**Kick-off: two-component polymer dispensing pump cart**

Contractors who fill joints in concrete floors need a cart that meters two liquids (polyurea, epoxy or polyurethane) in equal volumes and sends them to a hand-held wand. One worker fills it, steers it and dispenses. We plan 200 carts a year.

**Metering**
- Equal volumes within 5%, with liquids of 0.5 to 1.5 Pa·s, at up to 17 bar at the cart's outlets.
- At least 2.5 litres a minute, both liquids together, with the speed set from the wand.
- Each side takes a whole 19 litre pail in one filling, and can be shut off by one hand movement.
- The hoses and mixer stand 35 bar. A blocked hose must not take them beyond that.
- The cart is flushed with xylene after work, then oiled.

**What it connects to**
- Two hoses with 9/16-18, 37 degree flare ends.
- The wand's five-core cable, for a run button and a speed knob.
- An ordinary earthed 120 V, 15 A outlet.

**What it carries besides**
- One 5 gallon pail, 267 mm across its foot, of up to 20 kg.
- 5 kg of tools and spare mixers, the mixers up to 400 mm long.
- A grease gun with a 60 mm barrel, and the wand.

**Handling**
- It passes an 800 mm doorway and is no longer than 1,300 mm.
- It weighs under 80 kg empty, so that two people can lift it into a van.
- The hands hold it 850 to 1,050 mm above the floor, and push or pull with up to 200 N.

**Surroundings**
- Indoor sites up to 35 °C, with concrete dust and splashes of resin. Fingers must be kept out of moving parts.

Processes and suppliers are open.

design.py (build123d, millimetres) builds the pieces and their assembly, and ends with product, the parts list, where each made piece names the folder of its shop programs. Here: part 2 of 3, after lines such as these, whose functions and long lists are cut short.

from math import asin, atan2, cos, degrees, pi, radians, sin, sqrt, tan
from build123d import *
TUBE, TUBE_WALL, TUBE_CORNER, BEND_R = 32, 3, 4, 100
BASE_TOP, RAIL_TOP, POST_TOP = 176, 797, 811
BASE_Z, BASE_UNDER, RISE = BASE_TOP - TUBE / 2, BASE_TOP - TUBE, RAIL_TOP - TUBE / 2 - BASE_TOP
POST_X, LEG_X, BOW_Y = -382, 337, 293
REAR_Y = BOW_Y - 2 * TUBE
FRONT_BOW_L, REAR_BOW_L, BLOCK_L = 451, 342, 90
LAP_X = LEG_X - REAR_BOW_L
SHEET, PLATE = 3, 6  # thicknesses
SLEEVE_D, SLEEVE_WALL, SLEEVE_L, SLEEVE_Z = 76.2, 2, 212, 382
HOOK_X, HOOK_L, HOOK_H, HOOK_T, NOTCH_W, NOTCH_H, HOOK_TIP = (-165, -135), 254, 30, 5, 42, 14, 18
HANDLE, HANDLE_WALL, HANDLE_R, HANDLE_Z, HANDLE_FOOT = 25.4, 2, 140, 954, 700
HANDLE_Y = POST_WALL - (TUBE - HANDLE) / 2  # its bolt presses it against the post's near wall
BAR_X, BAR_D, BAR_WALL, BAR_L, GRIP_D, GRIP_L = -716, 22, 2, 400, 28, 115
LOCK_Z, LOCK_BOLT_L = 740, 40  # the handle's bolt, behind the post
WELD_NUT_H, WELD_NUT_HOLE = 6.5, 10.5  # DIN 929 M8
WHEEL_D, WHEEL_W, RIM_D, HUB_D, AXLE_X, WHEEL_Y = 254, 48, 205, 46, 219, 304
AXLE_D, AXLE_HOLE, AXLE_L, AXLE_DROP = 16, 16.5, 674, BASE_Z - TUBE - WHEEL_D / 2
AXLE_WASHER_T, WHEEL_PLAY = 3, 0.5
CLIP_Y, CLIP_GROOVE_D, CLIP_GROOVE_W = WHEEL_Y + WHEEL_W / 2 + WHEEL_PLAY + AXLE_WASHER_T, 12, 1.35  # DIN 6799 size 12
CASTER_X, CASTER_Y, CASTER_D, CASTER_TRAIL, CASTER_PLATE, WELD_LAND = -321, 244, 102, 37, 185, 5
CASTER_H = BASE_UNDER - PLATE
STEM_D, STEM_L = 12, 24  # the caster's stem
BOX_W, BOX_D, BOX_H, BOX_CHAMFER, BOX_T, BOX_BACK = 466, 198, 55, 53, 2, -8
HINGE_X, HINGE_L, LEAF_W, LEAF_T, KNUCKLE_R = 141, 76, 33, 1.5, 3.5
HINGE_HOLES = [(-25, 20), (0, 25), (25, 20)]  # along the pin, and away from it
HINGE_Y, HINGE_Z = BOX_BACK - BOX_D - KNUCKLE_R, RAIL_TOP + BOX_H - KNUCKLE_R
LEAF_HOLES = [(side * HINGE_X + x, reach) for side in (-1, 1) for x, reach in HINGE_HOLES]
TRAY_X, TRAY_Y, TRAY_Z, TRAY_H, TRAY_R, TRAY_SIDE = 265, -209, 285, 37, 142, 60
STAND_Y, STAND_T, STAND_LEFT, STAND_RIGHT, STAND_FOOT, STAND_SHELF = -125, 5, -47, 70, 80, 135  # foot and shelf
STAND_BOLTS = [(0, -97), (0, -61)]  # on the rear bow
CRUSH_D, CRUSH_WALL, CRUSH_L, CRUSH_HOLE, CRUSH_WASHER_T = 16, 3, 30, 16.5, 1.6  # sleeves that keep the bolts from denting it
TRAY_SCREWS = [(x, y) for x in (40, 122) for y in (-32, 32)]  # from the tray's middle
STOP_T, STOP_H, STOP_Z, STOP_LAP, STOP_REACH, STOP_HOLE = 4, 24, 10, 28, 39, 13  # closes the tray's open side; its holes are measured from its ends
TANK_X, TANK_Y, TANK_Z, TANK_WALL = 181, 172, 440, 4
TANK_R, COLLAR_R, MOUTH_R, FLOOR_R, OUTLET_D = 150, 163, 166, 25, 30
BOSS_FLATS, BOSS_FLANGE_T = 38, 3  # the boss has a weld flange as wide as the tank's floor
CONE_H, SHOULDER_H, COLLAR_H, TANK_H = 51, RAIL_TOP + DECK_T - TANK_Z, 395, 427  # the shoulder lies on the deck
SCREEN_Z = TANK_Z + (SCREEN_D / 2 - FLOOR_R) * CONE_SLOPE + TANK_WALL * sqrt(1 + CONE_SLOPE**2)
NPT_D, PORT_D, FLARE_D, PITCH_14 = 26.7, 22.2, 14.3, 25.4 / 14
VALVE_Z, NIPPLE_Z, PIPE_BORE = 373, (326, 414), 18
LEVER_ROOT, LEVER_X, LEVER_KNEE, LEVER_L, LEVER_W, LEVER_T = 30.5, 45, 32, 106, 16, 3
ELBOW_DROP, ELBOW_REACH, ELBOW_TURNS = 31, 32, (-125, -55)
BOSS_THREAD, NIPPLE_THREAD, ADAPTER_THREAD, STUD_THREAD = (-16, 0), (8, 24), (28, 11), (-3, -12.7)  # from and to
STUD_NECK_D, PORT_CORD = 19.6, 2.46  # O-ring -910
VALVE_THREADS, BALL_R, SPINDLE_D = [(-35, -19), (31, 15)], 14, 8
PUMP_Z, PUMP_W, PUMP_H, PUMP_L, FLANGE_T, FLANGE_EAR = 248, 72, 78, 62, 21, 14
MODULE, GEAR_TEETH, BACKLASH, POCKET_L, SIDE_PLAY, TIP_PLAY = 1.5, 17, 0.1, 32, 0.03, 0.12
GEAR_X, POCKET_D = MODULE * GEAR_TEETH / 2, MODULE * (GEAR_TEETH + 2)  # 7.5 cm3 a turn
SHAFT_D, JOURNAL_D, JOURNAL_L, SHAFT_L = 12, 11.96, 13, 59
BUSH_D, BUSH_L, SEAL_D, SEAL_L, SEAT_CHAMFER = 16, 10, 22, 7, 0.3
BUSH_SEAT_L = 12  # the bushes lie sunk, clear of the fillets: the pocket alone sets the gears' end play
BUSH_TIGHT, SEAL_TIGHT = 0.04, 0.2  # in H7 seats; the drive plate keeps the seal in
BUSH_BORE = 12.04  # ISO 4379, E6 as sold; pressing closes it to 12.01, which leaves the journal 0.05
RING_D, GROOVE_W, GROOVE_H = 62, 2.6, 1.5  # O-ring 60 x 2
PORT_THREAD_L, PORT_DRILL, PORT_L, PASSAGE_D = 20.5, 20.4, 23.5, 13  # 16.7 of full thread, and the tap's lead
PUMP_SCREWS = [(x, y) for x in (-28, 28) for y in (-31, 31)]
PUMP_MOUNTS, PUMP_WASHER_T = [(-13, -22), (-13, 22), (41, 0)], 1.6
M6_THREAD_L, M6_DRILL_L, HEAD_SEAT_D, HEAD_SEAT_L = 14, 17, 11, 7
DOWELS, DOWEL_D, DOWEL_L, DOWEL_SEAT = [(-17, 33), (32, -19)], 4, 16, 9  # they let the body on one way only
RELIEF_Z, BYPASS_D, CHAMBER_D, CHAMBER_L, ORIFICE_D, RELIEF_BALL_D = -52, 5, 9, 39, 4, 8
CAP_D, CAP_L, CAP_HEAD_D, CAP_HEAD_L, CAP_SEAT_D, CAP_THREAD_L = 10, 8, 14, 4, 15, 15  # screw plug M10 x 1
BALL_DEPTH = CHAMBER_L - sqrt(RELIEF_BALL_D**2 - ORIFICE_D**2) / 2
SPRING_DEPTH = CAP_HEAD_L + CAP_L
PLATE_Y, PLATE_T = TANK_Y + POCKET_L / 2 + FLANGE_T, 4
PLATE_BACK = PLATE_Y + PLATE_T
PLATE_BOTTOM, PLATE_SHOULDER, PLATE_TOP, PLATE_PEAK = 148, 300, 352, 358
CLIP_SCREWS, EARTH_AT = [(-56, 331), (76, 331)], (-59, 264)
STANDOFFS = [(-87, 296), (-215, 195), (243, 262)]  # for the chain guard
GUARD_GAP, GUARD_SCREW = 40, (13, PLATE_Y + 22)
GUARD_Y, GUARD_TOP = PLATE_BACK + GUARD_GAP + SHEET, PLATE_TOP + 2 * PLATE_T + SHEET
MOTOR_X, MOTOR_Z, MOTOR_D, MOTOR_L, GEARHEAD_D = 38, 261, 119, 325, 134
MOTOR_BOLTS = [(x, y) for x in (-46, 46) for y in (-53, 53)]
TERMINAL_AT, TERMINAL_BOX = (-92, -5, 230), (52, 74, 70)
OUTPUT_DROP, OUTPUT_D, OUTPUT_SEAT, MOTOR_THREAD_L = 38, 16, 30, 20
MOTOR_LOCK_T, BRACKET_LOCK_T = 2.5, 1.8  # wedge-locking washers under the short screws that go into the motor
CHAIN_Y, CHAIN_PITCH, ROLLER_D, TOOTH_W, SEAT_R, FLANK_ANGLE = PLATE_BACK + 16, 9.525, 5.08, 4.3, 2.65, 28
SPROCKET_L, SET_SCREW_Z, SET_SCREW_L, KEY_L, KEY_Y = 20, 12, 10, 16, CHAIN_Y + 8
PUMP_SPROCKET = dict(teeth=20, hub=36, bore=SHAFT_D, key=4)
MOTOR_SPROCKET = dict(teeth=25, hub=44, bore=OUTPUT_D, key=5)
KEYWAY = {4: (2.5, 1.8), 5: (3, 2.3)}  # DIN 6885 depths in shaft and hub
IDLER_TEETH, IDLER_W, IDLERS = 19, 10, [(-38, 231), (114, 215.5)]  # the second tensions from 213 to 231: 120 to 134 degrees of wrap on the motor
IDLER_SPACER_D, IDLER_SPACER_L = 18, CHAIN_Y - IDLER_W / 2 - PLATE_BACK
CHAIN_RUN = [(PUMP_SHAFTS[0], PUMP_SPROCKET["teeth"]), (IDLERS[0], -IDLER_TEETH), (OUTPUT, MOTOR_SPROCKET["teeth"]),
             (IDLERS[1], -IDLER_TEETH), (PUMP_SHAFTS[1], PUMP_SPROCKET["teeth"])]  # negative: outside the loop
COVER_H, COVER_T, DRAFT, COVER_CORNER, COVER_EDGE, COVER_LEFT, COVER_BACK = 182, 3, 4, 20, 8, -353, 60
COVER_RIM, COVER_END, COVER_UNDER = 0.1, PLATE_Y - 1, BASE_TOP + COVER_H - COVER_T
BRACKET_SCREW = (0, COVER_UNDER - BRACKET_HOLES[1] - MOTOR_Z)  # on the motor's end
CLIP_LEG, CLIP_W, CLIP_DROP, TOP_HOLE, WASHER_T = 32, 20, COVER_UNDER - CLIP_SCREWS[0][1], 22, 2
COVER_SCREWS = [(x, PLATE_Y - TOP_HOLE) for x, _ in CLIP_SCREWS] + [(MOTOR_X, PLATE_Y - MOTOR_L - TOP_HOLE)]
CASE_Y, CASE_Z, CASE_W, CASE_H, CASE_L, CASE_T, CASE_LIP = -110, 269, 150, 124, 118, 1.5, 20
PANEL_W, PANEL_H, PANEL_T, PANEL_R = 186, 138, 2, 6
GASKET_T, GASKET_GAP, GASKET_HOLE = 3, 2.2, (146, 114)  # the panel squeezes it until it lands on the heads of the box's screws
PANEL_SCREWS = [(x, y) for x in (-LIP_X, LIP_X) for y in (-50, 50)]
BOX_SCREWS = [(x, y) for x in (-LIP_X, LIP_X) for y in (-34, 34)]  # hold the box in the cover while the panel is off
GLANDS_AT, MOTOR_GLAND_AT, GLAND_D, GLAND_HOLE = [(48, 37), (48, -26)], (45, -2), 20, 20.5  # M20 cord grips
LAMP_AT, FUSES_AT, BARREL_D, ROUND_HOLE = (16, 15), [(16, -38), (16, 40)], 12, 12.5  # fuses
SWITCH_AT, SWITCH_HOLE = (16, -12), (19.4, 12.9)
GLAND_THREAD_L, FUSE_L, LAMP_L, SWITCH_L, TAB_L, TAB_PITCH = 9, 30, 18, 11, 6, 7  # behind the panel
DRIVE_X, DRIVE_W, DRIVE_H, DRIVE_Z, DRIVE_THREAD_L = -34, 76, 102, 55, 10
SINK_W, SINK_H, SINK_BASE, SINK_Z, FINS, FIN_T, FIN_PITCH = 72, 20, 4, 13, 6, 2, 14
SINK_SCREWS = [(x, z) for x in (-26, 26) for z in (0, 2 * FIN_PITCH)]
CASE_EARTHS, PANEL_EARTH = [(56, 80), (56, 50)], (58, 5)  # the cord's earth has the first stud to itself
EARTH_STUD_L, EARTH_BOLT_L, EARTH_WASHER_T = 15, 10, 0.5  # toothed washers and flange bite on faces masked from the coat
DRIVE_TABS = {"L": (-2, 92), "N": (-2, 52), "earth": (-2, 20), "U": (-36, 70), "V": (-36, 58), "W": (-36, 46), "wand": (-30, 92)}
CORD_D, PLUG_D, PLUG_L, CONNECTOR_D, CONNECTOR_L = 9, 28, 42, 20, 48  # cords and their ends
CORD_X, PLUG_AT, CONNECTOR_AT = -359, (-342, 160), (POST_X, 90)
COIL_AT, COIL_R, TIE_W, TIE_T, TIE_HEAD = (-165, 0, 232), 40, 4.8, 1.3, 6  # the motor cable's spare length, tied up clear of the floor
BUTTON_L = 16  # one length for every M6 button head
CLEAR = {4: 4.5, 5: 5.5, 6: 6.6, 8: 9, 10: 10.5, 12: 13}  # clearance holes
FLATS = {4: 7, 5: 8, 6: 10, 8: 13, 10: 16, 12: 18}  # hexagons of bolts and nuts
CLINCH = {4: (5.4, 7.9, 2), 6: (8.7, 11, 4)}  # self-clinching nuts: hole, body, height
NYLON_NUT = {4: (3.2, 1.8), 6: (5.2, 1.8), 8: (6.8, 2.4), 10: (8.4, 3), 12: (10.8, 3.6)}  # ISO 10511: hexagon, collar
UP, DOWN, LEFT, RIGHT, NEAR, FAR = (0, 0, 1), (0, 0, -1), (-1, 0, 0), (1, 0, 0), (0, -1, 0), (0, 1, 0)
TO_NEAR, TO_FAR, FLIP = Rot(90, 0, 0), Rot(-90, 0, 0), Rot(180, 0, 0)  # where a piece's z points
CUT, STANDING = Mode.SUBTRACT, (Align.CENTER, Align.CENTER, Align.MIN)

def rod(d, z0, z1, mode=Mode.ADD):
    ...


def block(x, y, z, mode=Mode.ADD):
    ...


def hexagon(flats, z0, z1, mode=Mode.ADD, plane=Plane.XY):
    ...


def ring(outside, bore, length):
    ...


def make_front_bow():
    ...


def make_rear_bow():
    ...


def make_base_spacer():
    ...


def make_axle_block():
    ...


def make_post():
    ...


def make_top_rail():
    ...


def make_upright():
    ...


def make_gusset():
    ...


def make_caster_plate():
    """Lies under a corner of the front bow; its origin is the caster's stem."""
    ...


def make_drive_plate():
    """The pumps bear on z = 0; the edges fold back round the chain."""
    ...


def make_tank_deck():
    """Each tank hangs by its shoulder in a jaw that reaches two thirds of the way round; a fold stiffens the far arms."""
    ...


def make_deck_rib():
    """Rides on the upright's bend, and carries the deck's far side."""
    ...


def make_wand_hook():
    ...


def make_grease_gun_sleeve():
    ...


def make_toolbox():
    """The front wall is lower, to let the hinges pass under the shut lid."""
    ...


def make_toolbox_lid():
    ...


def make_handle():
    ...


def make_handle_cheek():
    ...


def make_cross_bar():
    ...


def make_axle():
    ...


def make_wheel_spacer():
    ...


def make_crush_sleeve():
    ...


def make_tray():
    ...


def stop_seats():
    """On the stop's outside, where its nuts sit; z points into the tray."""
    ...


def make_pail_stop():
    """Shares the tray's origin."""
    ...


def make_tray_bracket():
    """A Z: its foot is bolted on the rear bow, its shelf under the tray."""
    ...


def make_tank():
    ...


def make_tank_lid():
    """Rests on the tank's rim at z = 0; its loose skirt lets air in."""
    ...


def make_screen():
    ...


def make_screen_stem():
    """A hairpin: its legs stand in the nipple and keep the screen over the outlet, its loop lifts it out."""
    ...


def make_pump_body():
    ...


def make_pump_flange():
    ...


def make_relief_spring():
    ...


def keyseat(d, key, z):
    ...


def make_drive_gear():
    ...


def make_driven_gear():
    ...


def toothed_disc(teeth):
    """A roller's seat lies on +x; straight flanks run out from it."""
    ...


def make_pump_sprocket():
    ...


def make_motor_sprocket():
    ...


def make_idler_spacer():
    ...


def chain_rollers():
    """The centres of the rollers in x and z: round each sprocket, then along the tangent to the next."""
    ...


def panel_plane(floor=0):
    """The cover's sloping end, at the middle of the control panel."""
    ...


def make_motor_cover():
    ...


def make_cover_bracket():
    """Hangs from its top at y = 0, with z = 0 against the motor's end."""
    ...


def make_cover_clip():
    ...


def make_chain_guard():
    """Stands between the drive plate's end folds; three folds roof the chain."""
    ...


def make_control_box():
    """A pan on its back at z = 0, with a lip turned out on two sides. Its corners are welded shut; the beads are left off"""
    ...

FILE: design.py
def make_control_panel():
    with BuildPart() as part:
        with BuildSketch():
            RectangleRounded(PANEL_W, PANEL_H, PANEL_R)
            for d, places in ((CLEAR[4], PANEL_SCREWS), (GLAND_HOLE, GLANDS_AT), (ROUND_HOLE, FUSES_AT + [LAMP_AT]), (4, [PANEL_EARTH])):
                with Locations(places):
                    Circle(d / 2, mode=CUT)
            with Locations(SWITCH_AT):
                Rectangle(*SWITCH_HOLE, mode=CUT)
        extrude(amount=PANEL_T)
    return part.part


def make_panel_gasket():
    with BuildPart() as part:
        with BuildSketch():
            RectangleRounded(PANEL_W, PANEL_H, PANEL_R)
            RectangleRounded(*GASKET_HOLE, PANEL_R, mode=CUT)
            for d, places in ((CLEAR[4], PANEL_SCREWS), (CLEAR[8], BOX_SCREWS)):
                with Locations(places):
                    Circle(d / 2, mode=CUT)
        extrude(amount=GASKET_T)
    return part.part


def make_heat_sink():
    with BuildPart() as part:
        with BuildSketch():
            Rectangle(SINK_W, SINK_BASE, align=(Align.CENTER, Align.MAX))
            with GridLocations(FIN_PITCH, 0, FINS, 1):
                Rectangle(FIN_T, SINK_H, align=(Align.CENTER, Align.MAX))
        extrude(amount=DRIVE_W / 2, both=True)
        with Locations([Pos(-z, 0, x) * TO_NEAR for x, z in SINK_SCREWS]):
            Hole(CLEAR[4] / 2)
    return part.part


# Bought parts, to their outside sizes

def make_screw(d, length, head):
    """ISO 4017 hex, ISO 4762 cap, ISO 7380 button; ISO 4026 none."""
    with BuildPart() as part:
        rod(d, -length, 0)
        if head == "hex":
            hexagon(FLATS[d], 0, 0.65 * d)
        elif head == "cap":
            rod(d + 4, 0, d)
            hexagon(d - 1, d / 2, d, CUT)
        elif head == "button":
            rod({4: 7.6, 5: 9.5, 6: 10.5}[d], 0, 0.55 * d)
            fillet(part.edges().sort_by(Axis.Z)[-1], 0.45 * d)
            hexagon(0.62 * d, 0.2 * d, d, CUT)
    return part.part


def make_earth_bolt():
    with BuildPart() as part:
        rod(6, -EARTH_BOLT_L, 0)
        rod(14.2, 0, 1.1)
        hexagon(FLATS[6], 0, 6.6)
    return part.part


def make_nut(d, height, collar=0, flats=None):
    with BuildPart() as part:
        hexagon(flats or FLATS[d], 0, height)
        if collar:
            rod(0.94 * FLATS[d], 0, height + collar)
        Hole(d / 2)
    return part.part


def make_nylon_nut(d):
    return make_nut(d, *NYLON_NUT[d])


def make_weld_nut():
    with BuildPart() as part:
        hexagon(14, 0, WELD_NUT_H)
        rod(WELD_NUT_HOLE - 0.1, -0.9, 0)
        Hole(4)
    return part.part


def make_relief_plug():
    with BuildPart() as part:
        rod(CAP_HEAD_D, 0, CAP_HEAD_L)
        rod(CAP_D, 0, SPRING_DEPTH)
        hexagon(5, 0, 5, CUT)
    return part.part


def make_pin(d, length):
    with BuildPart() as part:
        rod(d, 0, length)
        chamfer(part.edges().sort_by(Axis.Z)[-1], 0.5)
    return part.part


def make_clinch_nut(d):
    shank, body, height = CLINCH[d]
    with BuildPart() as part:
        rod(body, 0, height)
        rod(shank, -0.9, 0)
        Hole(d / 2)
    return part.part


def make_rivet():
    with BuildPart() as part:
        rod(7, -BOX_T - LEAF_T - 2.4, 2.4)
        fillet(part.edges().filter_by(GeomType.CIRCLE), 2.3)
        rod(7, -BOX_T - LEAF_T, 0, CUT)
        rod(4, -BOX_T - LEAF_T, 0)
    return part.part


def make_e_clip():
    with BuildPart() as part:
        add(ring(23, CLIP_GROOVE_D, 1.3))
        block((0, 12), (-5, 5), (0, 1.3), CUT)
    return part.part


def make_key(bore, key, **_):
    with BuildPart() as part:
        with BuildSketch(Plane.YZ.offset(bore / 2 - KEYWAY[key][0])):
            SlotOverall(KEY_L, key, rotation=90)
        extrude(amount=key)
    return part.part

def make_tyre():
    with BuildPart() as part:
        Cylinder(WHEEL_D / 2, WHEEL_W)
        fillet(part.edges().filter_by(GeomType.CIRCLE), 18)
        Hole(RIM_D / 2)
    return part.part


def make_wheel_centre():
    rim, side = RIM_D / 2, WHEEL_W / 2
    with BuildPart() as part:
        with BuildSketch(Plane.XZ) as half:
            Polygon((0, 0), (rim, 0), (rim, side), (rim - 8, side), (rim - 12, 5), (HUB_D / 2 + 3, 8), (HUB_D / 2, side), (0, side), align=None)
            fillet([v for v in half.vertices() if 1 < v.Y < side - 1], 12)
            mirror(about=Plane.XZ)
        revolve()
        Hole(AXLE_D / 2 + 0.15)
    return part.part


def make_caster_stem():
    with BuildPart() as part:
        rod(STEM_D, -20, STEM_L)
        rod(60, -5, 0)
    return part.part


def make_caster_fork():
    axle = (CASTER_TRAIL, CASTER_D / 2 - CASTER_H)
    with BuildPart() as part:
        with BuildSketch(Plane.XZ):
            Polygon((-30, -12), (-30, -36), (CASTER_TRAIL - 7, axle[1] - 10), (CASTER_TRAIL + 12, axle[1] + 2), (28, -12), align=None)
            with Locations(axle):
                Circle(12.5)
        extrude(amount=20, both=True)
        block((-40, 60), (-17, 17), (-CASTER_H, -28), CUT)
        rod(66, -28, -5)
        rod(STEM_D + 0.2, -20, 0, CUT)
        with BuildSketch(Plane.XZ.offset(20)), Locations(axle):  # the side brake's pedal
            Polygon((-10, 0), (10, 0), (9, 52), (-17, 52), (-17, 18), align=None)
            Circle(10)
            with Locations((0, 56)):
                SlotOverall(24, 15, rotation=90)
        extrude(amount=8)
        with Locations(Pos(axle[0], 0, axle[1]) * TO_NEAR):
            rod(10, -20, 28)
            rod(16, 28, 33)
            rod(16, -26, -20)
    return part.part


def make_caster_wheel():
    with BuildPart() as part:
        Cylinder(CASTER_D / 2, 30)
        fillet(part.edges().filter_by(GeomType.CIRCLE), 6)
        rod(80, 9, 15, CUT)
        rod(80, -15, -9, CUT)
        Cylinder(19, 33)
        Hole(5.1)
    return part.part

def make_tube_plug():
    bore = TUBE - 2 * TUBE_WALL
    with BuildPart() as part:
        with BuildSketch():
            RectangleRounded(TUBE, TUBE, TUBE_CORNER)
        extrude(amount=2)
        with BuildSketch():
            RectangleRounded(bore, bore, TUBE_CORNER - TUBE_WALL)
            Rectangle(bore - 4, bore - 4, mode=CUT)
        extrude(amount=-14)
    return part.part


def make_grip():
    with BuildPart() as part:
        rod(GRIP_D, 3 - GRIP_L, 3)
        fillet(part.edges().sort_by(Axis.Z)[-1], 2)
        rod(BAR_D - 0.6, -GRIP_L, 0, CUT)  # stretched over the bar
    return part.part


def make_hinge_leaf(fixed):
    """The pin lies along z. The fixed leaf has the pin and three of the five knuckles."""
    with BuildPart() as part:
        block((KNUCKLE_R - LEAF_T, KNUCKLE_R), (0, LEAF_W), (-HINGE_L / 2, HINGE_L / 2))
        Cylinder(KNUCKLE_R, HINGE_L)
        with Locations([(0, 0, k * HINGE_L / 5) for k in ((-1, 1) if fixed else (-2, 0, 2))]):
            Box(8, 8, HINGE_L / 5 + 0.3, mode=CUT)
        Cylinder(1.8 if fixed else 1.85, HINGE_L, mode=Mode.ADD if fixed else CUT)
        with Locations([Pos(0, reach, z) * Rot(0, 90, 0) for z, reach in HINGE_HOLES]):
            Hole(2.1 if fixed else CLEAR[4] / 2)
    return part.part


def make_tank_outlet():
    with BuildPart() as part:
        Cone(FLOOR_R - BOSS_FLANGE_T, FLOOR_R, BOSS_FLANGE_T, align=(Align.CENTER, Align.CENTER, Align.MAX))
        hexagon(BOSS_FLATS, BOSS_THREAD[0], 0)
        rod(OUTLET_D, 0, TANK_WALL)
        rod(NPT_D, *BOSS_THREAD, CUT)
        Hole(PIPE_BORE / 2 + 2)
    return part.part


def make_nipple():
    with BuildPart() as part:
        hexagon(28, -5, 5)
        with Locations(Location(), FLIP):
            rod(23, 0, NIPPLE_THREAD[0])
            rod(NPT_D, *NIPPLE_THREAD)
        Hole(PIPE_BORE / 2)
    return part.part


def make_valve_body():
    with BuildPart() as part:
        hexagon(32, *(mouth for mouth, _ in VALVE_THREADS))
        rod(35, -25, 21)
        rod(38, 15, 19)
        with Locations(Rot(0, 90, 0)):
            rod(18, 0, 30)
            rod(SPINDLE_D, 0, 30, CUT)
        Sphere(BALL_R, mode=CUT)
        for span in VALVE_THREADS:
            rod(NPT_D, *span, CUT)
        Hole(PIPE_BORE / 2)
    return part.part


def make_valve_lever():
    """Ball, stem and lever, open."""
    inner = [(LEVER_ROOT, 0), (LEVER_ROOT, -15), (LEVER_X, -LEVER_KNEE), (LEVER_X, -LEVER_L)]
    with BuildPart() as part:
        Sphere(BALL_R)
        with Locations(Rot(0, 90, 0)):
            rod(SPINDLE_D, 0, 42)
            rod(26, LEVER_ROOT, LEVER_ROOT + LEVER_T)
        hexagon(FLATS[SPINDLE_D], LEVER_ROOT + LEVER_T, 40, plane=Plane.YZ)
        with BuildSketch(Plane.XZ):
            Polygon(*inner, *[(x + LEVER_T, z) for x, z in inner[::-1]], align=None)
        extrude(amount=LEVER_W / 2, both=True)
        Hole(PIPE_BORE / 2)
    return part.part


def make_valve_sleeve():
    with BuildPart() as part:
        with Locations(Pos(LEVER_X + LEVER_T / 2, 0, -LEVER_KNEE) * FLIP):
            Box(9, 20, LEVER_L - LEVER_KNEE + 4, align=STANDING)
            fillet(part.edges().filter_by(Axis.Z), 3)
            Box(LEVER_T - 0.05, LEVER_W - 0.05, LEVER_L - LEVER_KNEE, align=STANDING, mode=CUT)  # stretched over the lever
    return part.part


def port_stud():
    rod(STUD_NECK_D, STUD_THREAD[0], 0)
    rod(PORT_D, *STUD_THREAD)


def make_adapter():
    with BuildPart() as part:
        port_stud()
        hexagon(35, 0, ADAPTER_THREAD[0])
        rod(NPT_D, *ADAPTER_THREAD, CUT)
        Hole(PASSAGE_D / 2)
    return part.part


def make_elbow():
    with BuildPart() as part:
        port_stud()
        rod(29, 0, 1)  # the washer that backs the O-ring
        hexagon(25.4, 0, 9)
        block((-10, 10), (-10, 10), (9, ELBOW_DROP + 10))
        with Locations(Pos(0, 0, ELBOW_DROP) * Rot(0, 90, 0)):
            rod(FLARE_D, 0, ELBOW_REACH)
            chamfer(part.edges().sort_by(Axis.X)[-1], 2.5)
            rod(7.5, 0, ELBOW_REACH, CUT)
        rod(12, -13, ELBOW_DROP + 4, CUT)
    return part.part


def make_gearmotor():
    with BuildPart() as part:
        with BuildSketch(Plane.XZ) as half:
            Polygon((0, 0), (GEARHEAD_D / 2, 0), (GEARHEAD_D / 2, 105), (MOTOR_D / 2, 135), (MOTOR_D / 2, MOTOR_L), (0, MOTOR_L), align=None)
            fillet(half.vertices().sort_by_distance((MOTOR_D, MOTOR_L))[0], 4)
        revolve()
        with Locations(MOTOR_BOLTS):
            rod(17, 0, 45)
            rod(8, 0, MOTOR_THREAD_L, CUT)
        with Locations((0, -OUTPUT_DROP)):
            rod(OUTPUT_D + 0.1, 0, OUTPUT_SEAT, CUT)
        with Locations((-52, 0, MOTOR_L), (52, 0, MOTOR_L)):  # tie bolts, sunk in the end shield
            rod(17, -12, 0, CUT)
            rod(9, -12, -8)
        with Locations(BRACKET_SCREW):
            rod(6, MOTOR_L, MOTOR_L - M6_THREAD_L, CUT)
        block((-26, 26), (-64, -50), (270, 315))  # foot
        block((-32, 32), (-68, -63), (265, 320))
        with Locations(TERMINAL_AT):
            Box(*TERMINAL_BOX)
        fillet(part.edges(Select.LAST), 7)
        with Locations(Pos(TERMINAL_AT) * Pos(0, 0, -TERMINAL_BOX[2] / 2)):
            rod(8, -3, 0)  # outside earth screw
        with Locations(Pos(TERMINAL_AT) * Rot(0, -90, 0)):  # its neck, cord entry and lid screws
            rod(37, -42, 0)
            rod(16, 0, 32)
            rod(CORD_D, 8, 32, CUT)
            with GridLocations(50, 50, 2, 2):
                rod(7, 0, 28)
    return part.part


def make_motor_shaft():
    with BuildPart() as part:
        rod(OUTPUT_D, -OUTPUT_SEAT, SHAFT_L - FLANGE_T)
        keyseat(OUTPUT_D, MOTOR_SPROCKET["key"], KEY_Y - PLATE_Y)
    return part.part


def make_idler():
    with BuildPart() as part:
        with Locations((0, 0, -TOOTH_W / 2)):
            add(toothed_disc(IDLER_TEETH))
        Cylinder(17, IDLER_W - 1)
        Hole(IDLER_SPACER_D / 2 + 0.05)
    return part.part


def make_chain():
    rollers = chain_rollers()
    links = [Location((a + b) / 2, degrees(atan2((b - a).Y, (b - a).X))) for a, b in zip(rollers, rollers[1:] + rollers[:1])]
    with BuildPart() as part:
        for places, z in ((links[::2], 3), (links[1::2], 4.4)):
            with BuildSketch(Plane.XY.offset(z), Plane.XY.offset(-z)), Locations(places):
                SlotCenterToCenter(CHAIN_PITCH, 8)
            extrude(amount=0.6, both=True)
        with Locations(rollers):
            Cylinder(ROLLER_D / 2, 12)
    return part.part


def make_cord_grip():
    with BuildPart() as part:
        rod(GLAND_D, -GLAND_THREAD_L, 16)
        hexagon(24, 0, 7)
        rod(28, 16, 39)
        with PolarLocations(14, 16):
            rod(2, 18, 39, CUT)
        Hole(CORD_D / 2)
    return part.part


def make_panel_part(head, depth):
    """A fuse holder or lamp, with two tabs."""
    with BuildPart() as part:
        rod(15, 0, head)
        fillet(part.edges().sort_by(Axis.Z)[-1], 2)
        rod(BARREL_D, -depth, 0)
        with GridLocations(0, TAB_PITCH, 1, 2):
            block((-2.4, 2.4), (-0.4, 0.4), (-depth - TAB_L, -depth))
    return part.part


def make_switch():
    with BuildPart() as part:
        block((-10.5, 10.5), (-7.5, 7.5), (0, 2))
        block((-9.5, 9.5), (-6.35, 6.35), (-SWITCH_L, 0))
        with BuildSketch(Plane.XZ):
            Polygon((-8.3, 2), (8.3, 2), (8.3, 3), (-8.3, 5), align=None)
        extrude(amount=5, both=True)
        with GridLocations(TAB_PITCH, 0, 2, 1):
            block((-0.4, 0.4), (-2.4, 2.4), (-SWITCH_L - TAB_L, -SWITCH_L))
    return part.part


def make_drive():
    """Stands on z = 0, with push-on tabs on its -x side."""
    with BuildPart() as part:
        Box(DRIVE_W, DRIVE_H, DRIVE_H, align=STANDING)
        with Locations((0, SINK_Z - DRIVE_Z)), Locations(SINK_SCREWS):
            rod(4, 0, DRIVE_THREAD_L, CUT)
        with Locations([(-DRIVE_W / 2, y, z) for y, z in DRIVE_TABS.values()]):
            block((-TAB_L, 0), (-3.2, 3.2), (-0.4, 0.4))
    return part.part


def make_zip_tie():
    """Drawn tight round three turns of cable; its tail is left off"""
    with BuildPart() as part:
        with BuildSketch():
            SlotOverall(3 * CORD_D + 2 * TIE_T, CORD_D + 2 * TIE_T, rotation=90)
            with Locations(((CORD_D + TIE_HEAD) / 2, 0)):
                Rectangle(TIE_HEAD, TIE_HEAD)
            SlotOverall(3 * CORD_D, CORD_D, rotation=90, mode=CUT)
        extrude(amount=TIE_W / 2, both=True)
    return part.part


def make_plug():
    """NEMA 5-15P."""
    with BuildPart() as part:
        rod(PLUG_D, 0, PLUG_L)
        chamfer(part.edges().sort_by(Axis.Z)[0], 6)
        with Locations((-6.35, 3.2, PLUG_L), (6.35, 3.2, PLUG_L)):
            Box(1.5, 6.35, 16, align=STANDING)
        with Locations((0, -8.7, PLUG_L)):
            rod(4.8, 0, 19)
    return part.part


def make_wand_connector():
    with BuildPart() as part:
        rod(CONNECTOR_D, 0, CONNECTOR_L)
        chamfer(part.edges().sort_by(Axis.Z)[0], 4)
        with PolarLocations(5, 5):
            rod(2, CONNECTOR_L - 8, CONNECTOR_L, CUT)
    return part.part


if __name__ == "__main__":
    sides = (-1, 1)
    rollers = chain_rollers()
    seats = [min((p - Vector(centre) for p in rollers), key=abs) for centre, _ in CHAIN_RUN]
    phases = [degrees(atan2(seat.Y, seat.X)) for seat in seats]  # each sprocket stands with a roller in its first gap
    on_chain = [Pos(x, CHAIN_Y, z) * TO_FAR * Rot(0, 0, -a) for ((x, z), _), a in zip(CHAIN_RUN, phases)]
    pump_wheels, idlers, motor_wheel = on_chain[::4], on_chain[1::2], on_chain[2]
    hub, keyed = Pos(0, 0, -TOOTH_W / 2), Pos(0, 0, KEY_Y - CHAIN_Y)
    pumps = [Pos(s * TANK_X, PLATE_Y - FLANGE_T, PUMP_Z) * TO_FAR for s in sides]
    stacks = [Pos(s * TANK_X, TANK_Y) for s in sides]
    valves = [stack * Pos(0, 0, VALVE_Z) * Rot(0, 0, 90 - 90 * s) for stack, s in zip(stacks, sides)]
    inlets = [stack * Pos(0, 0, PUMP_Z + PUMP_H / 2) for stack in stacks]
    outlets = [stack * Pos(0, 0, PUMP_Z - PUMP_H / 2) * Rot(0, 0, a) * FLIP for stack, a in zip(stacks, ELBOW_TURNS)]
    reliefs = [pump * Pos(0, -PUMP_H / 2, RELIEF_Z) * TO_FAR for pump in pumps]
    blocks = [(LAP_X + BLOCK_L / 2, BOW_Y - TUBE, BASE_Z), (AXLE_X, REAR_Y, BASE_Z - TUBE)]
    tube_ends = [(LAP_X, REAR_Y, BASE_Z, LEFT), *((x + way[0] * BLOCK_L / 2, y, z, way) for way in (LEFT, RIGHT) for x, y, z in blocks),
                 (POST_X + FRONT_BOW_L, BOW_Y, BASE_Z, RIGHT)]
    axle_ends = [Pos(AXLE_X, 0, WHEEL_D / 2) * way for way in (TO_NEAR, TO_FAR)]
    sleeve_ends = [Pos(LEG_X + x, y, BASE_TOP - TUBE_WALL - CRUSH_L) for x, y in STAND_BOLTS]
    casters = [Pos(CASTER_X, s * CASTER_Y, CASTER_H) for s in sides]
    hinges = [Plane((s * HINGE_X, HINGE_Y, HINGE_Z), x_dir=FAR, z_dir=LEFT) for s in sides]
    lid = Pos(0, HINGE_Y - KNUCKLE_R, HINGE_Z) * TO_NEAR
    plate = Pos(0, PLATE_Y) * TO_NEAR
    motor = plate * Pos(MOTOR_X, MOTOR_Z)
    cover_seats = [*((*p, BASE_TOP + COVER_H) for p in COVER_SCREWS), (*GUARD_SCREW, GUARD_TOP),
                   *(plate * Pos(*p, PLATE_Y - GUARD_Y) * FLIP for p in STANDOFFS)]
    stop_places = [Pos(TRAY_X, TRAY_Y, TRAY_Z) * seat.location for seat in stop_seats()]
    nut_seats = [*((*p, COVER_UNDER - SHEET) for p in COVER_SCREWS), (*GUARD_SCREW, PLATE_TOP + PLATE_T), plate * Pos(*EARTH_AT, -PLATE_T), *stop_places]
    wall = panel_plane().location
    panel = wall * Pos(0, 0, GASKET_GAP)
    face, case = panel * Pos(0, 0, PANEL_T), wall * Pos(0, 0, -COVER_T - CASE_L)
    case_floor = case * Pos(0, -CASE_H / 2) * TO_NEAR
    drive = case_floor * Pos(DRIVE_X, DRIVE_Z, -CASE_T) * Rot(0, 180, 0)
    earths = [*(case_floor * Pos(*p, -CASE_T) * FLIP for p in CASE_EARTHS), panel * Pos(PANEL_EARTH) * FLIP]
    plug, connector = Pos(*PLUG_AT, BASE_UNDER + PLUG_D / 2) * TO_FAR, Pos(*CONNECTOR_AT, BASE_TOP + CONNECTOR_D / 2) * TO_FAR
    cord_grips = [(face * Pos(p), PANEL_T) for p in GLANDS_AT] + [(case * Pos(MOTOR_GLAND_AT) * FLIP, CASE_T)]
    coil = [Pos(COIL_AT) * Pos(0, 0, k * CORD_D / 4) * Rot(0, 0, -90 * k) * Pos(-COIL_R, 0) * TO_FAR for k in range(11)]  # untied, it lets the cover be set down beside the cart

    def copies(piece, *patterns):
        """The piece at every place of the last pattern, on every place of those before it."""
        places = [Location()]
        for pattern in patterns:
            places = [a * Location(b) for a in places for b in pattern]
        return [place * piece for place in places]

    def along(z):
        return [(0, 0, z)]

    drive_gear, driven_gear = make_drive_gear(), make_driven_gear()
    set_screw, button_m6 = make_screw(6, SET_SCREW_L, "none"), make_screw(6, BUTTON_L, "button")
    assembly = Compound(children=[
        Pos(POST_X, 0, BASE_Z) * make_front_bow(),  # Front bow-1
        Pos(LEG_X, 0, BASE_Z) * make_rear_bow(),  # Rear bow-1
        *copies(make_base_spacer(), [(LAP_X + BLOCK_L / 2, s * (BOW_Y - TUBE), BASE_Z) for s in sides]),  # Base spacer
        *copies(make_axle_block(), [(AXLE_X, s * REAR_Y, BASE_Z - TUBE) for s in sides]),  # Axle block
        *copies(make_caster_plate(), [casters[0], casters[1] * Pos(0, 0, PLATE) * FLIP]),  # Caster plate
        *copies(make_tube_plug(), [Plane((x, s * y, z), z_dir=way) for x, y, z, way in tube_ends for s in sides]),  # Tube plug
        Pos(POST_X, 0, BASE_TOP) * make_post(),  # Post-1
        Pos(LEG_X, 0, BASE_TOP) * make_top_rail(),  # Top rail-1
        Pos(0, BOW_Y, BASE_TOP) * make_upright(),  # Upright-1
        Pos(POST_X + TUBE / 2, PLATE / 2, RAIL_TOP - TUBE) * TO_NEAR * make_gusset(),  # Gusset-1
        plate * make_drive_plate(),  # Drive plate-1
        Pos(0, TANK_Y, RAIL_TOP) * make_tank_deck(),  # Tank deck-1
        Pos(-PLATE / 2, BOW_Y - BEND_R, BASE_TOP + RISE - BEND_R) * Plane.YZ.location * make_deck_rib(),  # Deck rib-1

        *copies(make_wand_hook(), [Pos(x, -TUBE / 2, RAIL_TOP) * Plane.YZ.location for x in HOOK_X]),  # Wand hook
        Pos(LEG_X, (TUBE + SLEEVE_D) / 2, SLEEVE_Z) * make_grease_gun_sleeve(),  # Grease gun sleeve-1
        Pos(0, BOX_BACK - BOX_D, RAIL_TOP) * make_toolbox(),  # Toolbox-1
        lid * Pos(0, KNUCKLE_R) * make_toolbox_lid(),  # Toolbox lid-1
        *copies(make_hinge_leaf(True), hinges),  # Hinge
        *copies(make_hinge_leaf(False), hinges, [Rot(0, 0, 180)]),  # Hinge leaf
        *copies(make_rivet(), [Pos(x, HINGE_Y + KNUCKLE_R - LEAF_T, HINGE_Z - reach) * TO_NEAR for x, reach in LEAF_HOLES]),  # Rivet
        *copies(make_pin(4, 8), [lid], LEAF_HOLES, [FLIP]),  # Lid stud
        *copies(make_nylon_nut(4), [lid], LEAF_HOLES, [Pos(0, 0, -LEAF_T) * FLIP]),  # Lid nut
        Pos(POST_X, HANDLE_Y, HANDLE_FOOT) * make_handle(),  # Handle-1
        *copies(make_handle_cheek(), [(BAR_X, HANDLE_Y, HANDLE_Z)], (TO_NEAR, TO_FAR), along(HANDLE / 2)),  # Handle cheek
        Pos(BAR_X, HANDLE_Y + BAR_L / 2, HANDLE_Z) * TO_NEAR * make_cross_bar(),  # Cross bar-1
        *copies(make_grip(), [(BAR_X, HANDLE_Y, HANDLE_Z)], (TO_NEAR, TO_FAR), along(BAR_L / 2)),  # Grip

        Pos(POST_X, TUBE / 2, LOCK_Z) * TO_FAR * make_weld_nut(),  # Weld nut-1
        Pos(POST_X, HANDLE_Y + HANDLE_WALL - HANDLE / 2 + LOCK_BOLT_L, LOCK_Z) * TO_FAR * make_screw(8, LOCK_BOLT_L, "hex"),  # Handle bolt-1
        Pos(POST_X, TUBE / 2 + WELD_NUT_H, LOCK_Z) * TO_FAR * make_nut(8, 4),  # Jam nut-1
        axle_ends[0] * make_axle(),  # Axle-1
        *copies(make_wheel_spacer(), axle_ends, along(REAR_Y + TUBE / 2)),  # Wheel spacer
        *copies(make_wheel_centre(), axle_ends, along(WHEEL_Y)),  # Wheel
        *copies(make_tyre(), axle_ends, along(WHEEL_Y)),  # Tyre
        *copies(ring(44, 17.5, AXLE_WASHER_T), axle_ends, along(CLIP_Y - AXLE_WASHER_T)),  # Axle washer
        *copies(make_e_clip(), axle_ends, along(CLIP_Y)),  # Axle clip
        *copies(make_caster_stem(), casters),  # Caster stem
        *copies(make_caster_fork(), casters),  # Caster fork
        *copies(make_caster_wheel(), casters, [Pos(CASTER_TRAIL, 0, CASTER_D / 2 - CASTER_H) * TO_FAR]),  # Caster wheel
        *copies(make_nylon_nut(STEM_D), casters, along(PLATE)),  # Caster nut
        Pos(LEG_X, STAND_Y, BASE_TOP) * make_tray_bracket(),  # Tray bracket-1
        *copies(make_screw(8, 50, "hex"), [(LEG_X, 0, BASE_TOP + STAND_T)], STAND_BOLTS),  # Bracket bolt
        *copies(make_crush_sleeve(), sleeve_ends),  # Crush sleeve
        *copies(ring(16, 8.4, CRUSH_WASHER_T), sleeve_ends, [FLIP]),  # Bracket washer
        *copies(make_nylon_nut(8), sleeve_ends, [FLIP], along(CRUSH_WASHER_T)),  # Bracket nut
        Pos(TRAY_X, TRAY_Y, TRAY_Z) * make_tray(),  # Tray-1
        Pos(TRAY_X, TRAY_Y, TRAY_Z) * make_pail_stop(),  # Pail stop-1
        *copies(button_m6, stop_places, along(STOP_T + SHEET)),  # Stop screw
        *copies(button_m6, [(TRAY_X, TRAY_Y, TRAY_Z + SHEET)], TRAY_SCREWS),  # Tray screw
        *copies(make_nylon_nut(6), [(TRAY_X, TRAY_Y, TRAY_Z - STAND_T)], TRAY_SCREWS, [FLIP]),  # Tray nut
        *copies(make_tank(), stacks, along(TANK_Z)),  # Tank
        *copies(make_tank_lid(), stacks, along(TANK_Z + TANK_H)),  # Tank lid
        *copies(make_screen(), stacks, along(SCREEN_Z)),  # Screen
        *copies(make_screen_stem(), stacks, along(SCREEN_Z)),  # Screen stem
        *copies(make_tank_outlet(), stacks, along(TANK_Z)),  # Tank outlet
        *copies(make_nipple(), [(0, 0, z) for z in NIPPLE_Z], stacks),  # Nipple
        *copies(make_valve_body(), valves),  # Valve
        *copies(make_valve_lever(), valves),  # Valve lever
        *copies(make_valve_sleeve(), valves),  # Valve sleeve
        *copies(make_adapter(), inlets),  # Adapter
        *copies(make_elbow(), outlets),  # Elbow
        *copies(Torus((STUD_NECK_D + PORT_CORD) / 2, PORT_CORD / 2), inlets + outlets, along(-PORT_CORD / 2)),  # Port O-ring
        *copies(make_pump_body(), pumps),  # Pump body
        *copies(make_pump_flange(), pumps),  # Pump flange
        *[pump * Pos(GEAR_X, 0) * Rot(0, 0, -a) * drive_gear for pump, a in zip(pumps, phases[::4])],  # Drive gear
        *[pump * Pos(-GEAR_X, 0) * Rot(0, 0, a) * driven_gear for pump, a in zip(pumps, phases[::4])],  # Driven gear
        *copies(ring(BUSH_D + BUSH_TIGHT, BUSH_BORE, BUSH_L), pumps, [(x, 0, z) for z in (-POCKET_L - BUSH_SEAT_L, BUSH_SEAT_L - BUSH_L) for x in (-GEAR_X, GEAR_X)]),  # Bush
        *copies(ring(SEAL_D + SEAL_TIGHT, JOURNAL_D, SEAL_L), pumps, [(GEAR_X, 0, FLANGE_T - SEAL_L)]),  # Shaft seal
        *copies(Torus(RING_D / 2, 1), pumps, along(-GROOVE_H / 2)),  # Body O-ring
        *copies(make_pin(DOWEL_D, DOWEL_L), pumps, DOWELS, along(-DOWEL_L / 2)),  # Dowel
        *copies(make_screw(6, 25, "cap"), pumps, PUMP_SCREWS, along(FLANGE_T - HEAD_SEAT_L)),  # Pump screw
        *copies(Sphere(RELIEF_BALL_D / 2), reliefs, along(BALL_DEPTH)),  # Relief ball
        *copies(make_relief_spring(), reliefs, along(SPRING_DEPTH)),  # Relief spring
        *copies(make_relief_plug(), reliefs),  # Relief plug
        *copies(ring(12, 6.4, PUMP_WASHER_T), pumps, PUMP_MOUNTS, along(FLANGE_T + PLATE_T)),  # Pump washer
        *copies(make_screw(6, 16, "hex"), pumps, PUMP_MOUNTS, along(FLANGE_T + PLATE_T + PUMP_WASHER_T)),  # Pump bolt
        motor * make_gearmotor(),  # Gearmotor-1
        motor_wheel * Pos(0, 0, PLATE_Y - CHAIN_Y) * make_motor_shaft(),  # Motor shaft-1
        *copies(ring(13.5, 8.7, MOTOR_LOCK_T), [motor], MOTOR_BOLTS, [FLIP], along(PLATE_T)),  # Motor lock washer
        *copies(make_screw(8, 20, "hex"), [motor], MOTOR_BOLTS, [FLIP], along(PLATE_T + MOTOR_LOCK_T)),  # Motor bolt
        motor_wheel * keyed * make_key(**MOTOR_SPROCKET),  # Motor key-1
        motor_wheel * hub * make_motor_sprocket(),  # Motor sprocket-1
        *copies(make_key(**PUMP_SPROCKET), pump_wheels, [keyed]),  # Pump key
        *copies(make_pump_sprocket(), pump_wheels, [hub]),  # Pump sprocket
        *[w * hub * Pos(0, d / 2 + SET_SCREW_L, SET_SCREW_Z) * TO_FAR * set_screw for w, d in zip(on_chain[::2], (JOURNAL_D, OUTPUT_D, JOURNAL_D))],  # Set screw
        *copies(make_idler(), idlers),  # Idler
        *copies(ring(IDLER_SPACER_D, 10.1, IDLER_W), idlers, along(-IDLER_W / 2)),  # Idler race
        *copies(make_idler_spacer(), idlers, along(PLATE_BACK - CHAIN_Y)),  # Idler spacer
        *copies(make_screw(10, 40, "hex"), idlers, along(IDLER_W / 2)),  # Idler bolt
        *copies(ring(20, CLEAR[10], WASHER_T), [plate], IDLERS),  # Idler washer
        *copies(make_nylon_nut(10), [plate], IDLERS, along(WASHER_T)),  # Idler nut
        Pos(0, CHAIN_Y) * TO_NEAR * make_chain(),  # Chain-1
        Pos(0, GUARD_Y) * TO_NEAR * make_chain_guard(),  # Chain guard-1
        *copies(make_nut(6, GUARD_GAP), [plate], STANDOFFS, [Pos(0, 0, -PLATE_T) * FLIP]),  # Standoff
        *copies(button_m6, [plate], STANDOFFS),  # Standoff screw
        plate * Pos(EARTH_AT) * make_earth_bolt(),  # Earth bolt-1
        Pos(0, 0, BASE_TOP) * make_motor_cover(),  # Motor cover-1
        Pos(MOTOR_X, PLATE_Y - MOTOR_L, COVER_UNDER) * TO_NEAR * make_cover_bracket(),  # Cover bracket-1
        *copies(make_cover_clip(), [Plane((x, PLATE_Y, COVER_UNDER), x_dir=NEAR, z_dir=RIGHT) for x, _ in CLIP_SCREWS]),  # Cover clip
        *copies(button_m6, [plate], CLIP_SCREWS, along(SHEET)),  # Clip screw
        *copies(make_nylon_nut(6), [plate], CLIP_SCREWS, [Pos(0, 0, -PLATE_T) * FLIP]),  # Clip nut
        motor * Pos(*BRACKET_SCREW, MOTOR_L + SHEET) * ring(10.8, 6.5, BRACKET_LOCK_T),  # Bracket lock washer-1
        motor * Pos(*BRACKET_SCREW, MOTOR_L + SHEET + BRACKET_LOCK_T) * button_m6,  # Bracket screw-1
        *copies(make_clinch_nut(6), nut_seats, [FLIP]),  # Press nut
        *copies(ring(22, CLEAR[6], WASHER_T), cover_seats),  # Cover washer
        *copies(button_m6, cover_seats, along(WASHER_T)),  # Cover screw
        case * make_control_box(),  # Control box-1
        panel * make_control_panel(),  # Control panel-1
        panel * Pos(0, 0, -GASKET_T) * make_panel_gasket(),  # Panel gasket-1
        *copies(make_clinch_nut(4), [case], PANEL_SCREWS + BOX_SCREWS, [Pos(0, 0, CASE_L - CASE_T) * FLIP]),  # Clinch nut
        *copies(make_screw(4, 12, "button"), [face], PANEL_SCREWS),  # Panel screw
        *copies(make_screw(4, 8, "button"), [wall], BOX_SCREWS),  # Box screw
        *copies(make_cord_grip(), [place for place, _ in cord_grips]),  # Cord grip
        *copies(make_nut(GLAND_D, 4, flats=24), [place * Pos(0, 0, -t) * FLIP for place, t in cord_grips]),  # Cord grip nut
        face * Pos(FUSES_AT[0]) * make_panel_part(8, FUSE_L),  # Main fuse-1
        face * Pos(FUSES_AT[1]) * make_panel_part(8, FUSE_L),  # Overload fuse-1
        face * Pos(LAMP_AT) * make_panel_part(7, LAMP_L),  # Lamp-1
        *copies(make_nut(BARREL_D, 3, flats=15), [panel], FUSES_AT + [LAMP_AT], [FLIP]),  # Panel nut
        face * Pos(SWITCH_AT) * make_switch(),  # Switch-1
        drive * make_drive(),  # Motor drive-1
        case_floor * Plane((DRIVE_X, SINK_Z), x_dir=NEAR, z_dir=RIGHT).location * make_heat_sink(),  # Heat sink-1
        *copies(make_screw(4, 12, "button"), [case_floor * Pos(DRIVE_X, SINK_Z, SINK_BASE)], SINK_SCREWS),  # Sink screw
        *copies(make_pin(4, EARTH_STUD_L), [*(case_floor * Pos(p) for p in CASE_EARTHS), face * Pos(PANEL_EARTH)], [FLIP]),  # Earth stud
        *copies(ring(8, 4.3, EARTH_WASHER_T), earths),  # Earth washer
        *copies(make_nylon_nut(4), earths, along(EARTH_WASHER_T)),  # Earth nut
        plug * make_plug(),  # Mains plug-1
        connector * make_wand_connector(),  # Wand connector-1
        *copies(make_zip_tie(), [coil[4], coil[6]]),  # Zip tie
    ])

    def made(material, finish, *names):
        return {name: {"folder": name.lower().replace(" ", "_"), "material": material, "finish": finish} for name in names}

    def bought(name, material, finish, **more):
        return {"bought": name, "material": material, "finish": finish, **more}

    def thread(male, d, pitch, z0, z1, x=0, y=0):
        return {"male": male, "d": d, "pitch": round(pitch, 3), "from": [x, y, z0], "to": [x, y, z1]}

    def each(name, count, first=1):
        return [f"{name}-{first + k}" for k in range(count)]

    def put(names, way=None, travel=60, **more):
        return {"put": [names] if isinstance(names, str) else names, **({"from": way, "travel": travel} if way else {}), **more}

    def joint(name, at, axis=FAR, on="frame", kind="hinge", **more):
        return {"name": name, "type": kind, "on": on, "moves": name, "at": at, "axis": axis, **more}

    def pump_steps(n):
        inward = dict(way=FAR, travel=70)
        flange = [put(f"Pump flange-{n}"), put(each("Bush", 2, 4 * n - 1), NEAR), put(f"Shaft seal-{n}", FAR)]
        return [{"group": f"flange {n}", "steps": flange},
                {"group": f"pump {n}", "steps": [
                    put(f"Pump body-{n}"), put(each("Bush", 2, 4 * n - 3), **inward), put(each("Dowel", 2, 2 * n - 1), **inward),
                    put(f"Drive gear-{n}", **inward), put(f"Driven gear-{n}", **inward), put(f"Body O-ring-{n}", **inward),
                    put(f"@flange {n}", **inward), put(each("Pump screw", 4, 4 * n - 3), **inward),
                    put(f"Relief ball-{n}", UP), put(f"Relief spring-{n}", UP), put(f"Relief plug-{n}", UP),  # a tap on the ball forms its seat
                    put(f"Port O-ring-{n + 2}", DOWN), put(f"Elbow-{n}", DOWN), put(f"Port O-ring-{n}", UP), put(f"Adapter-{n}", UP),
                    put(f"Nipple-{n}", UP), put([f"Valve-{n}", f"Valve lever-{n}", f"Valve sleeve-{n}"], UP, 100), put(f"Nipple-{n + 2}", UP)]},
                put(f"@pump {n}", path=[(0, -60, 0), (0, 0, 120), (0, -600, 0)]),
                put(each("Pump washer", 3, 3 * n - 2), FAR, 120), put(each("Pump bolt", 3, 3 * n - 2), FAR, 120)]  # tightened once the tank hangs

    def cable(d, colour, *stations):
        return {"d": d, "finish": f"{colour} rubber", "through": [["frame", s.position, Plane(s).z_dir] for s in stations]}

    def heading(way, *points):
        return [Plane(p, z_dir=way).location for p in points]

    def core(colour, start, end):
        """A wire between two terminals, whose z points away from them."""
        return cable(2.4, colour, start, end * FLIP)

    def tabs(at, depth, turn=0):
        return [face * Pos(at) * Rot(0, 0, turn) * Pos(0, s * TAB_PITCH / 2, -depth - TAB_L) * FLIP for s in sides]

    main_fuse, overload_fuse = (tabs(at, FUSE_L) for at in FUSES_AT)
    lamp, switch = tabs(LAMP_AT, LAMP_L), tabs(SWITCH_AT, SWITCH_L, -90)
    drive_tab = {name: drive * Pos(-DRIVE_W / 2 - TAB_L, y, z) * Rot(0, -90, 0) for name, (y, z) in DRIVE_TABS.items()}
    wand_grip, mains_grip, motor_grip = ([place * Pos(0, 0, z) for z in (-14, 40)] for place, _ in cord_grips)
    mains_cores, motor_cores = mains_grip[0] * FLIP, motor_grip[0] * FLIP
    terminal_box = motor * Pos(TERMINAL_AT)
    motor_entry = [terminal_box * Pos(x, 0) * Rot(0, 90, 0) for x in (-34, -8)]

    YELLOW, BLACK, GREY, ZINC = "#83852a paint", "#141414 paint", "#686b77 paint", "zinc steel"
    STEEL, S355, ALUMINIUM = "mild steel S235", "structural steel S355", "aluminium 5052-H32"

    WHEEL, CASTER = "wheel 254 x 48, solid rubber on PP, plain bore 16", "swivel caster 102 with M12 stem and side brake, 100 kg"
    VALVE, TORQUE_HINGE = "ball valve 3/4 NPT with PTFE seats and lever", "torque hinge 76 mm, 1 N m"
    GEARMOTOR, IDLER = "gearmotor 230 V three-phase 250 W, 170 rpm, 13 N m", f"ball bearing idler sprocket No. 35, {IDLER_TEETH} teeth"
    BUTTON_M6 = f"ISO7380 M6x{BUTTON_L}"
    port_thread, barrel_thread = thread(True, PORT_D, PITCH_14, *STUD_THREAD), thread(True, BARREL_D, 1, 0, -10)
    outward, upward = panel_plane().z_dir, panel_plane().y_dir
    behind_plate = [(0, 52, 0), (0, 0, 180)]
    key_ways = [Plane(w).x_dir for w in on_chain[::2]]

    product = {
        "name": "Two-component polymer dispensing pump cart",
        "yearly": 200,
        "pieces": {
            **made(STEEL, YELLOW, "Front bow", "Rear bow", "Base spacer", "Axle block", "Caster plate", "Post", "Top rail", "Upright", "Gusset",
                   "Drive plate", "Deck rib", "Grease gun sleeve", "Cover clip"),
            **made(STEEL, BLACK, "Handle", "Handle cheek", "Cross bar", "Cover bracket"),
            **made(S355, YELLOW, "Tank deck", "Wand hook", "Toolbox", "Toolbox lid"),
            **made(S355, BLACK, "Tray bracket"),
            **made(S355, "#5a5553 paint", "Tray"),
            **made(STEEL, "#5a5553 paint", "Pail stop"),
            **made(STEEL, ZINC, "Wheel spacer", "Crush sleeve"),
            **made("free-cutting steel 11SMnPb30", ZINC, "Idler spacer"),
            **made("steel C45", ZINC, "Axle"),
            **made("steel C45", "blackened steel", "Pump sprocket", "Motor sprocket"),
            **made("HDPE", "#58585a plastic", "Tank", "Tank lid"),
            **made("stainless steel 304", "stainless steel", "Screen", "Screen stem", "Relief spring"),
            **made("cast iron", GREY, "Pump body", "Pump flange"),
            **made("case-hardening steel 16MnCr5", "steel", "Drive gear", "Driven gear"),
            **made("PETG", "clear", "Motor cover"),
            **made("PET", "clear", "Chain guard"),
            **made("foam", "black rubber", "Panel gasket"),  # closed-cell CR
            **made(ALUMINIUM, GREY, "Control box", "Control panel"),
            **made("aluminium 6063-T6", "#55565a anodised aluminium", "Heat sink"),
            **{name: {"bought": size, "finish": ZINC} for name, size in {  # screws without a locking nut or washer have a nylon patch
                "Rivet": "RIVET 4x3.5", "Lid nut": "ISO10511 M4", "Handle bolt": "ISO4017 M8x40", "Jam nut": "ISO4035 M8",
                "Axle clip": "DIN6799 12", "Caster nut": "ISO7040 M12", "Bracket bolt": "ISO4017 M8x50", "Bracket washer": "ISO7089 M8",
                "Bracket nut": "ISO7040 M8", "Tray screw": BUTTON_M6, "Tray nut": "ISO7040 M6", "Pump screw": "ISO4762 M6x25",
                "Pump bolt": "ISO4017 M6x16", "Motor bolt": "ISO4017 M8x20", "Set screw": "ISO4026 M6x10", "Idler bolt": "ISO4017 M10x40",
                "Idler washer": "ISO7089 M10", "Idler nut": "ISO7040 M10", "Standoff screw": BUTTON_M6,
                "Clip screw": BUTTON_M6, "Stop screw": BUTTON_M6, "Clip nut": "ISO7040 M6", "Bracket screw": BUTTON_M6, "Press nut": "CLINCH M6",
                "Cover screw": BUTTON_M6, "Clinch nut": "CLINCH M4", "Panel screw": "ISO7380 M4x12", "Sink screw": "ISO7380 M4x12",
                "Box screw": "ISO7380 M4x8", "Pump washer": "ISO7089 M6", "Earth stud": "STUD M4x15", "Earth nut": "ISO10511 M4"}.items()},
            "Motor lock washer": bought("wedge-locking washer pair DIN 25201 M8, 8.7 x 13.5 x 2.5", "spring steel", ZINC),
            "Bracket lock washer": bought("wedge-locking washer pair DIN 25201 M6, 6.5 x 10.8 x 1.8", "spring steel", ZINC),
            "Earth washer": bought("toothed washer DIN 6798 A 4.3", "spring steel", ZINC),
            "Earth bolt": bought("serrated flange bolt DIN 6921 M6 x 10", "bolt steel 23MnB4", ZINC, threads=[thread(True, 6, 1, 0, -EARTH_BOLT_L)]),
            "Relief ball": {"bought": "BALL 8", "finish": "steel"},
            "Relief plug": bought("screw plug M10 x 1 with captive seal", STEEL, ZINC, threads=[thread(True, CAP_D, 1, CAP_HEAD_L, SPRING_DEPTH)]),
            "Dowel": {"bought": "ISO2338 4x16", "finish": "steel"},  # m6 in H7 and shut in; drawn size on size
            "Lid stud": bought("weld stud ISO 13918 PT M4 x 8", STEEL, "steel", threads=[thread(True, 4, 0.7, 1, 8)]),
            "Axle washer": bought("flat washer USS 5/8, 17.5 x 44 x 3", STEEL, "#5a5a58 paint"),
            "Cover washer": bought("large washer ISO 7094, 6.6 x 22 x 2", STEEL, ZINC),
            "Tube plug": bought("ribbed plug for 32 x 3 square tube", "LDPE", "#83852a plastic"),  # drawn without its ribs
            "Port O-ring": bought("ORING 19.18x2.46", "rubber FKM", "black rubber"),  # FKM bears isocyanate, polyol, the xylene flush and oil
            "Body O-ring": bought("ORING 60x2", "rubber FKM", "black rubber"),
            "Shaft seal": bought("lip seal DIN 3760 12 x 22 x 7", "rubber FKM", "black rubber"),
            "Bush": bought(f"plain bush ISO 4379 12 E6 x 16 s6 x {BUSH_L}", "phosphor bronze", "bronze"),
            "Pump key": bought("parallel key DIN 6885 A 4 x 4 x 16", "steel C45", "steel"),
            "Motor key": bought("parallel key DIN 6885 A 5 x 5 x 16", "steel C45", "steel"),
            "Weld nut": bought("weld nut DIN 929 M8", STEEL, YELLOW, threads=[thread(False, 8, 1.25, 0, WELD_NUT_H)]),
            "Standoff": bought("hexagon spacer M6 x 40", STEEL, ZINC, threads=[thread(False, 6, 1, 0, GUARD_GAP)]),
            "Grip": bought("handlebar grip 22 x 115", "TPE", "#55575f rubber"),
            "Hinge": bought(TORQUE_HINGE, "stainless steel 304", "#5c5c60 paint"),
            "Hinge leaf": bought(TORQUE_HINGE, "stainless steel 304", "#5c5c60 paint"),
            "Wheel": bought(WHEEL, "PP", "#50525f plastic"),
            "Tyre": bought(WHEEL, "rubber NR", "black rubber"),
            "Caster stem": bought(CASTER, STEEL, GREY, threads=[thread(True, STEM_D, 1.75, 0, STEM_L)]),
            "Caster fork": bought(CASTER, STEEL, GREY, grams=450),
            "Caster wheel": bought(CASTER, "PP", "black plastic"),
            "Tank outlet": bought("spin-weld boss 3/4 NPT, flange 50", "HDPE", "#58585a plastic", threads=[thread(False, NPT_D, PITCH_14, *BOSS_THREAD)]),
            "Nipple": bought("hexagon nipple 3/4 NPT", STEEL, ZINC, threads=[thread(True, NPT_D, PITCH_14, *(s * z for z in NIPPLE_THREAD)) for s in sides]),
            "Valve": bought(VALVE, "brass CW617N", "nickel", threads=[thread(False, NPT_D, PITCH_14, *span) for span in VALVE_THREADS]),
            "Valve lever": bought(VALVE, "stainless steel 304", "stainless steel"),
            "Valve sleeve": bought(VALVE, "PVC", "black plastic"),
            "Adapter": bought("adapter 7/8-14 O-ring boss to 3/4 NPT", STEEL, ZINC, threads=[port_thread, thread(False, NPT_D, PITCH_14, *ADAPTER_THREAD)]),
            "Elbow": bought("adjustable elbow 7/8-14 O-ring boss to 9/16-18 flare", STEEL, ZINC, threads=[port_thread]),
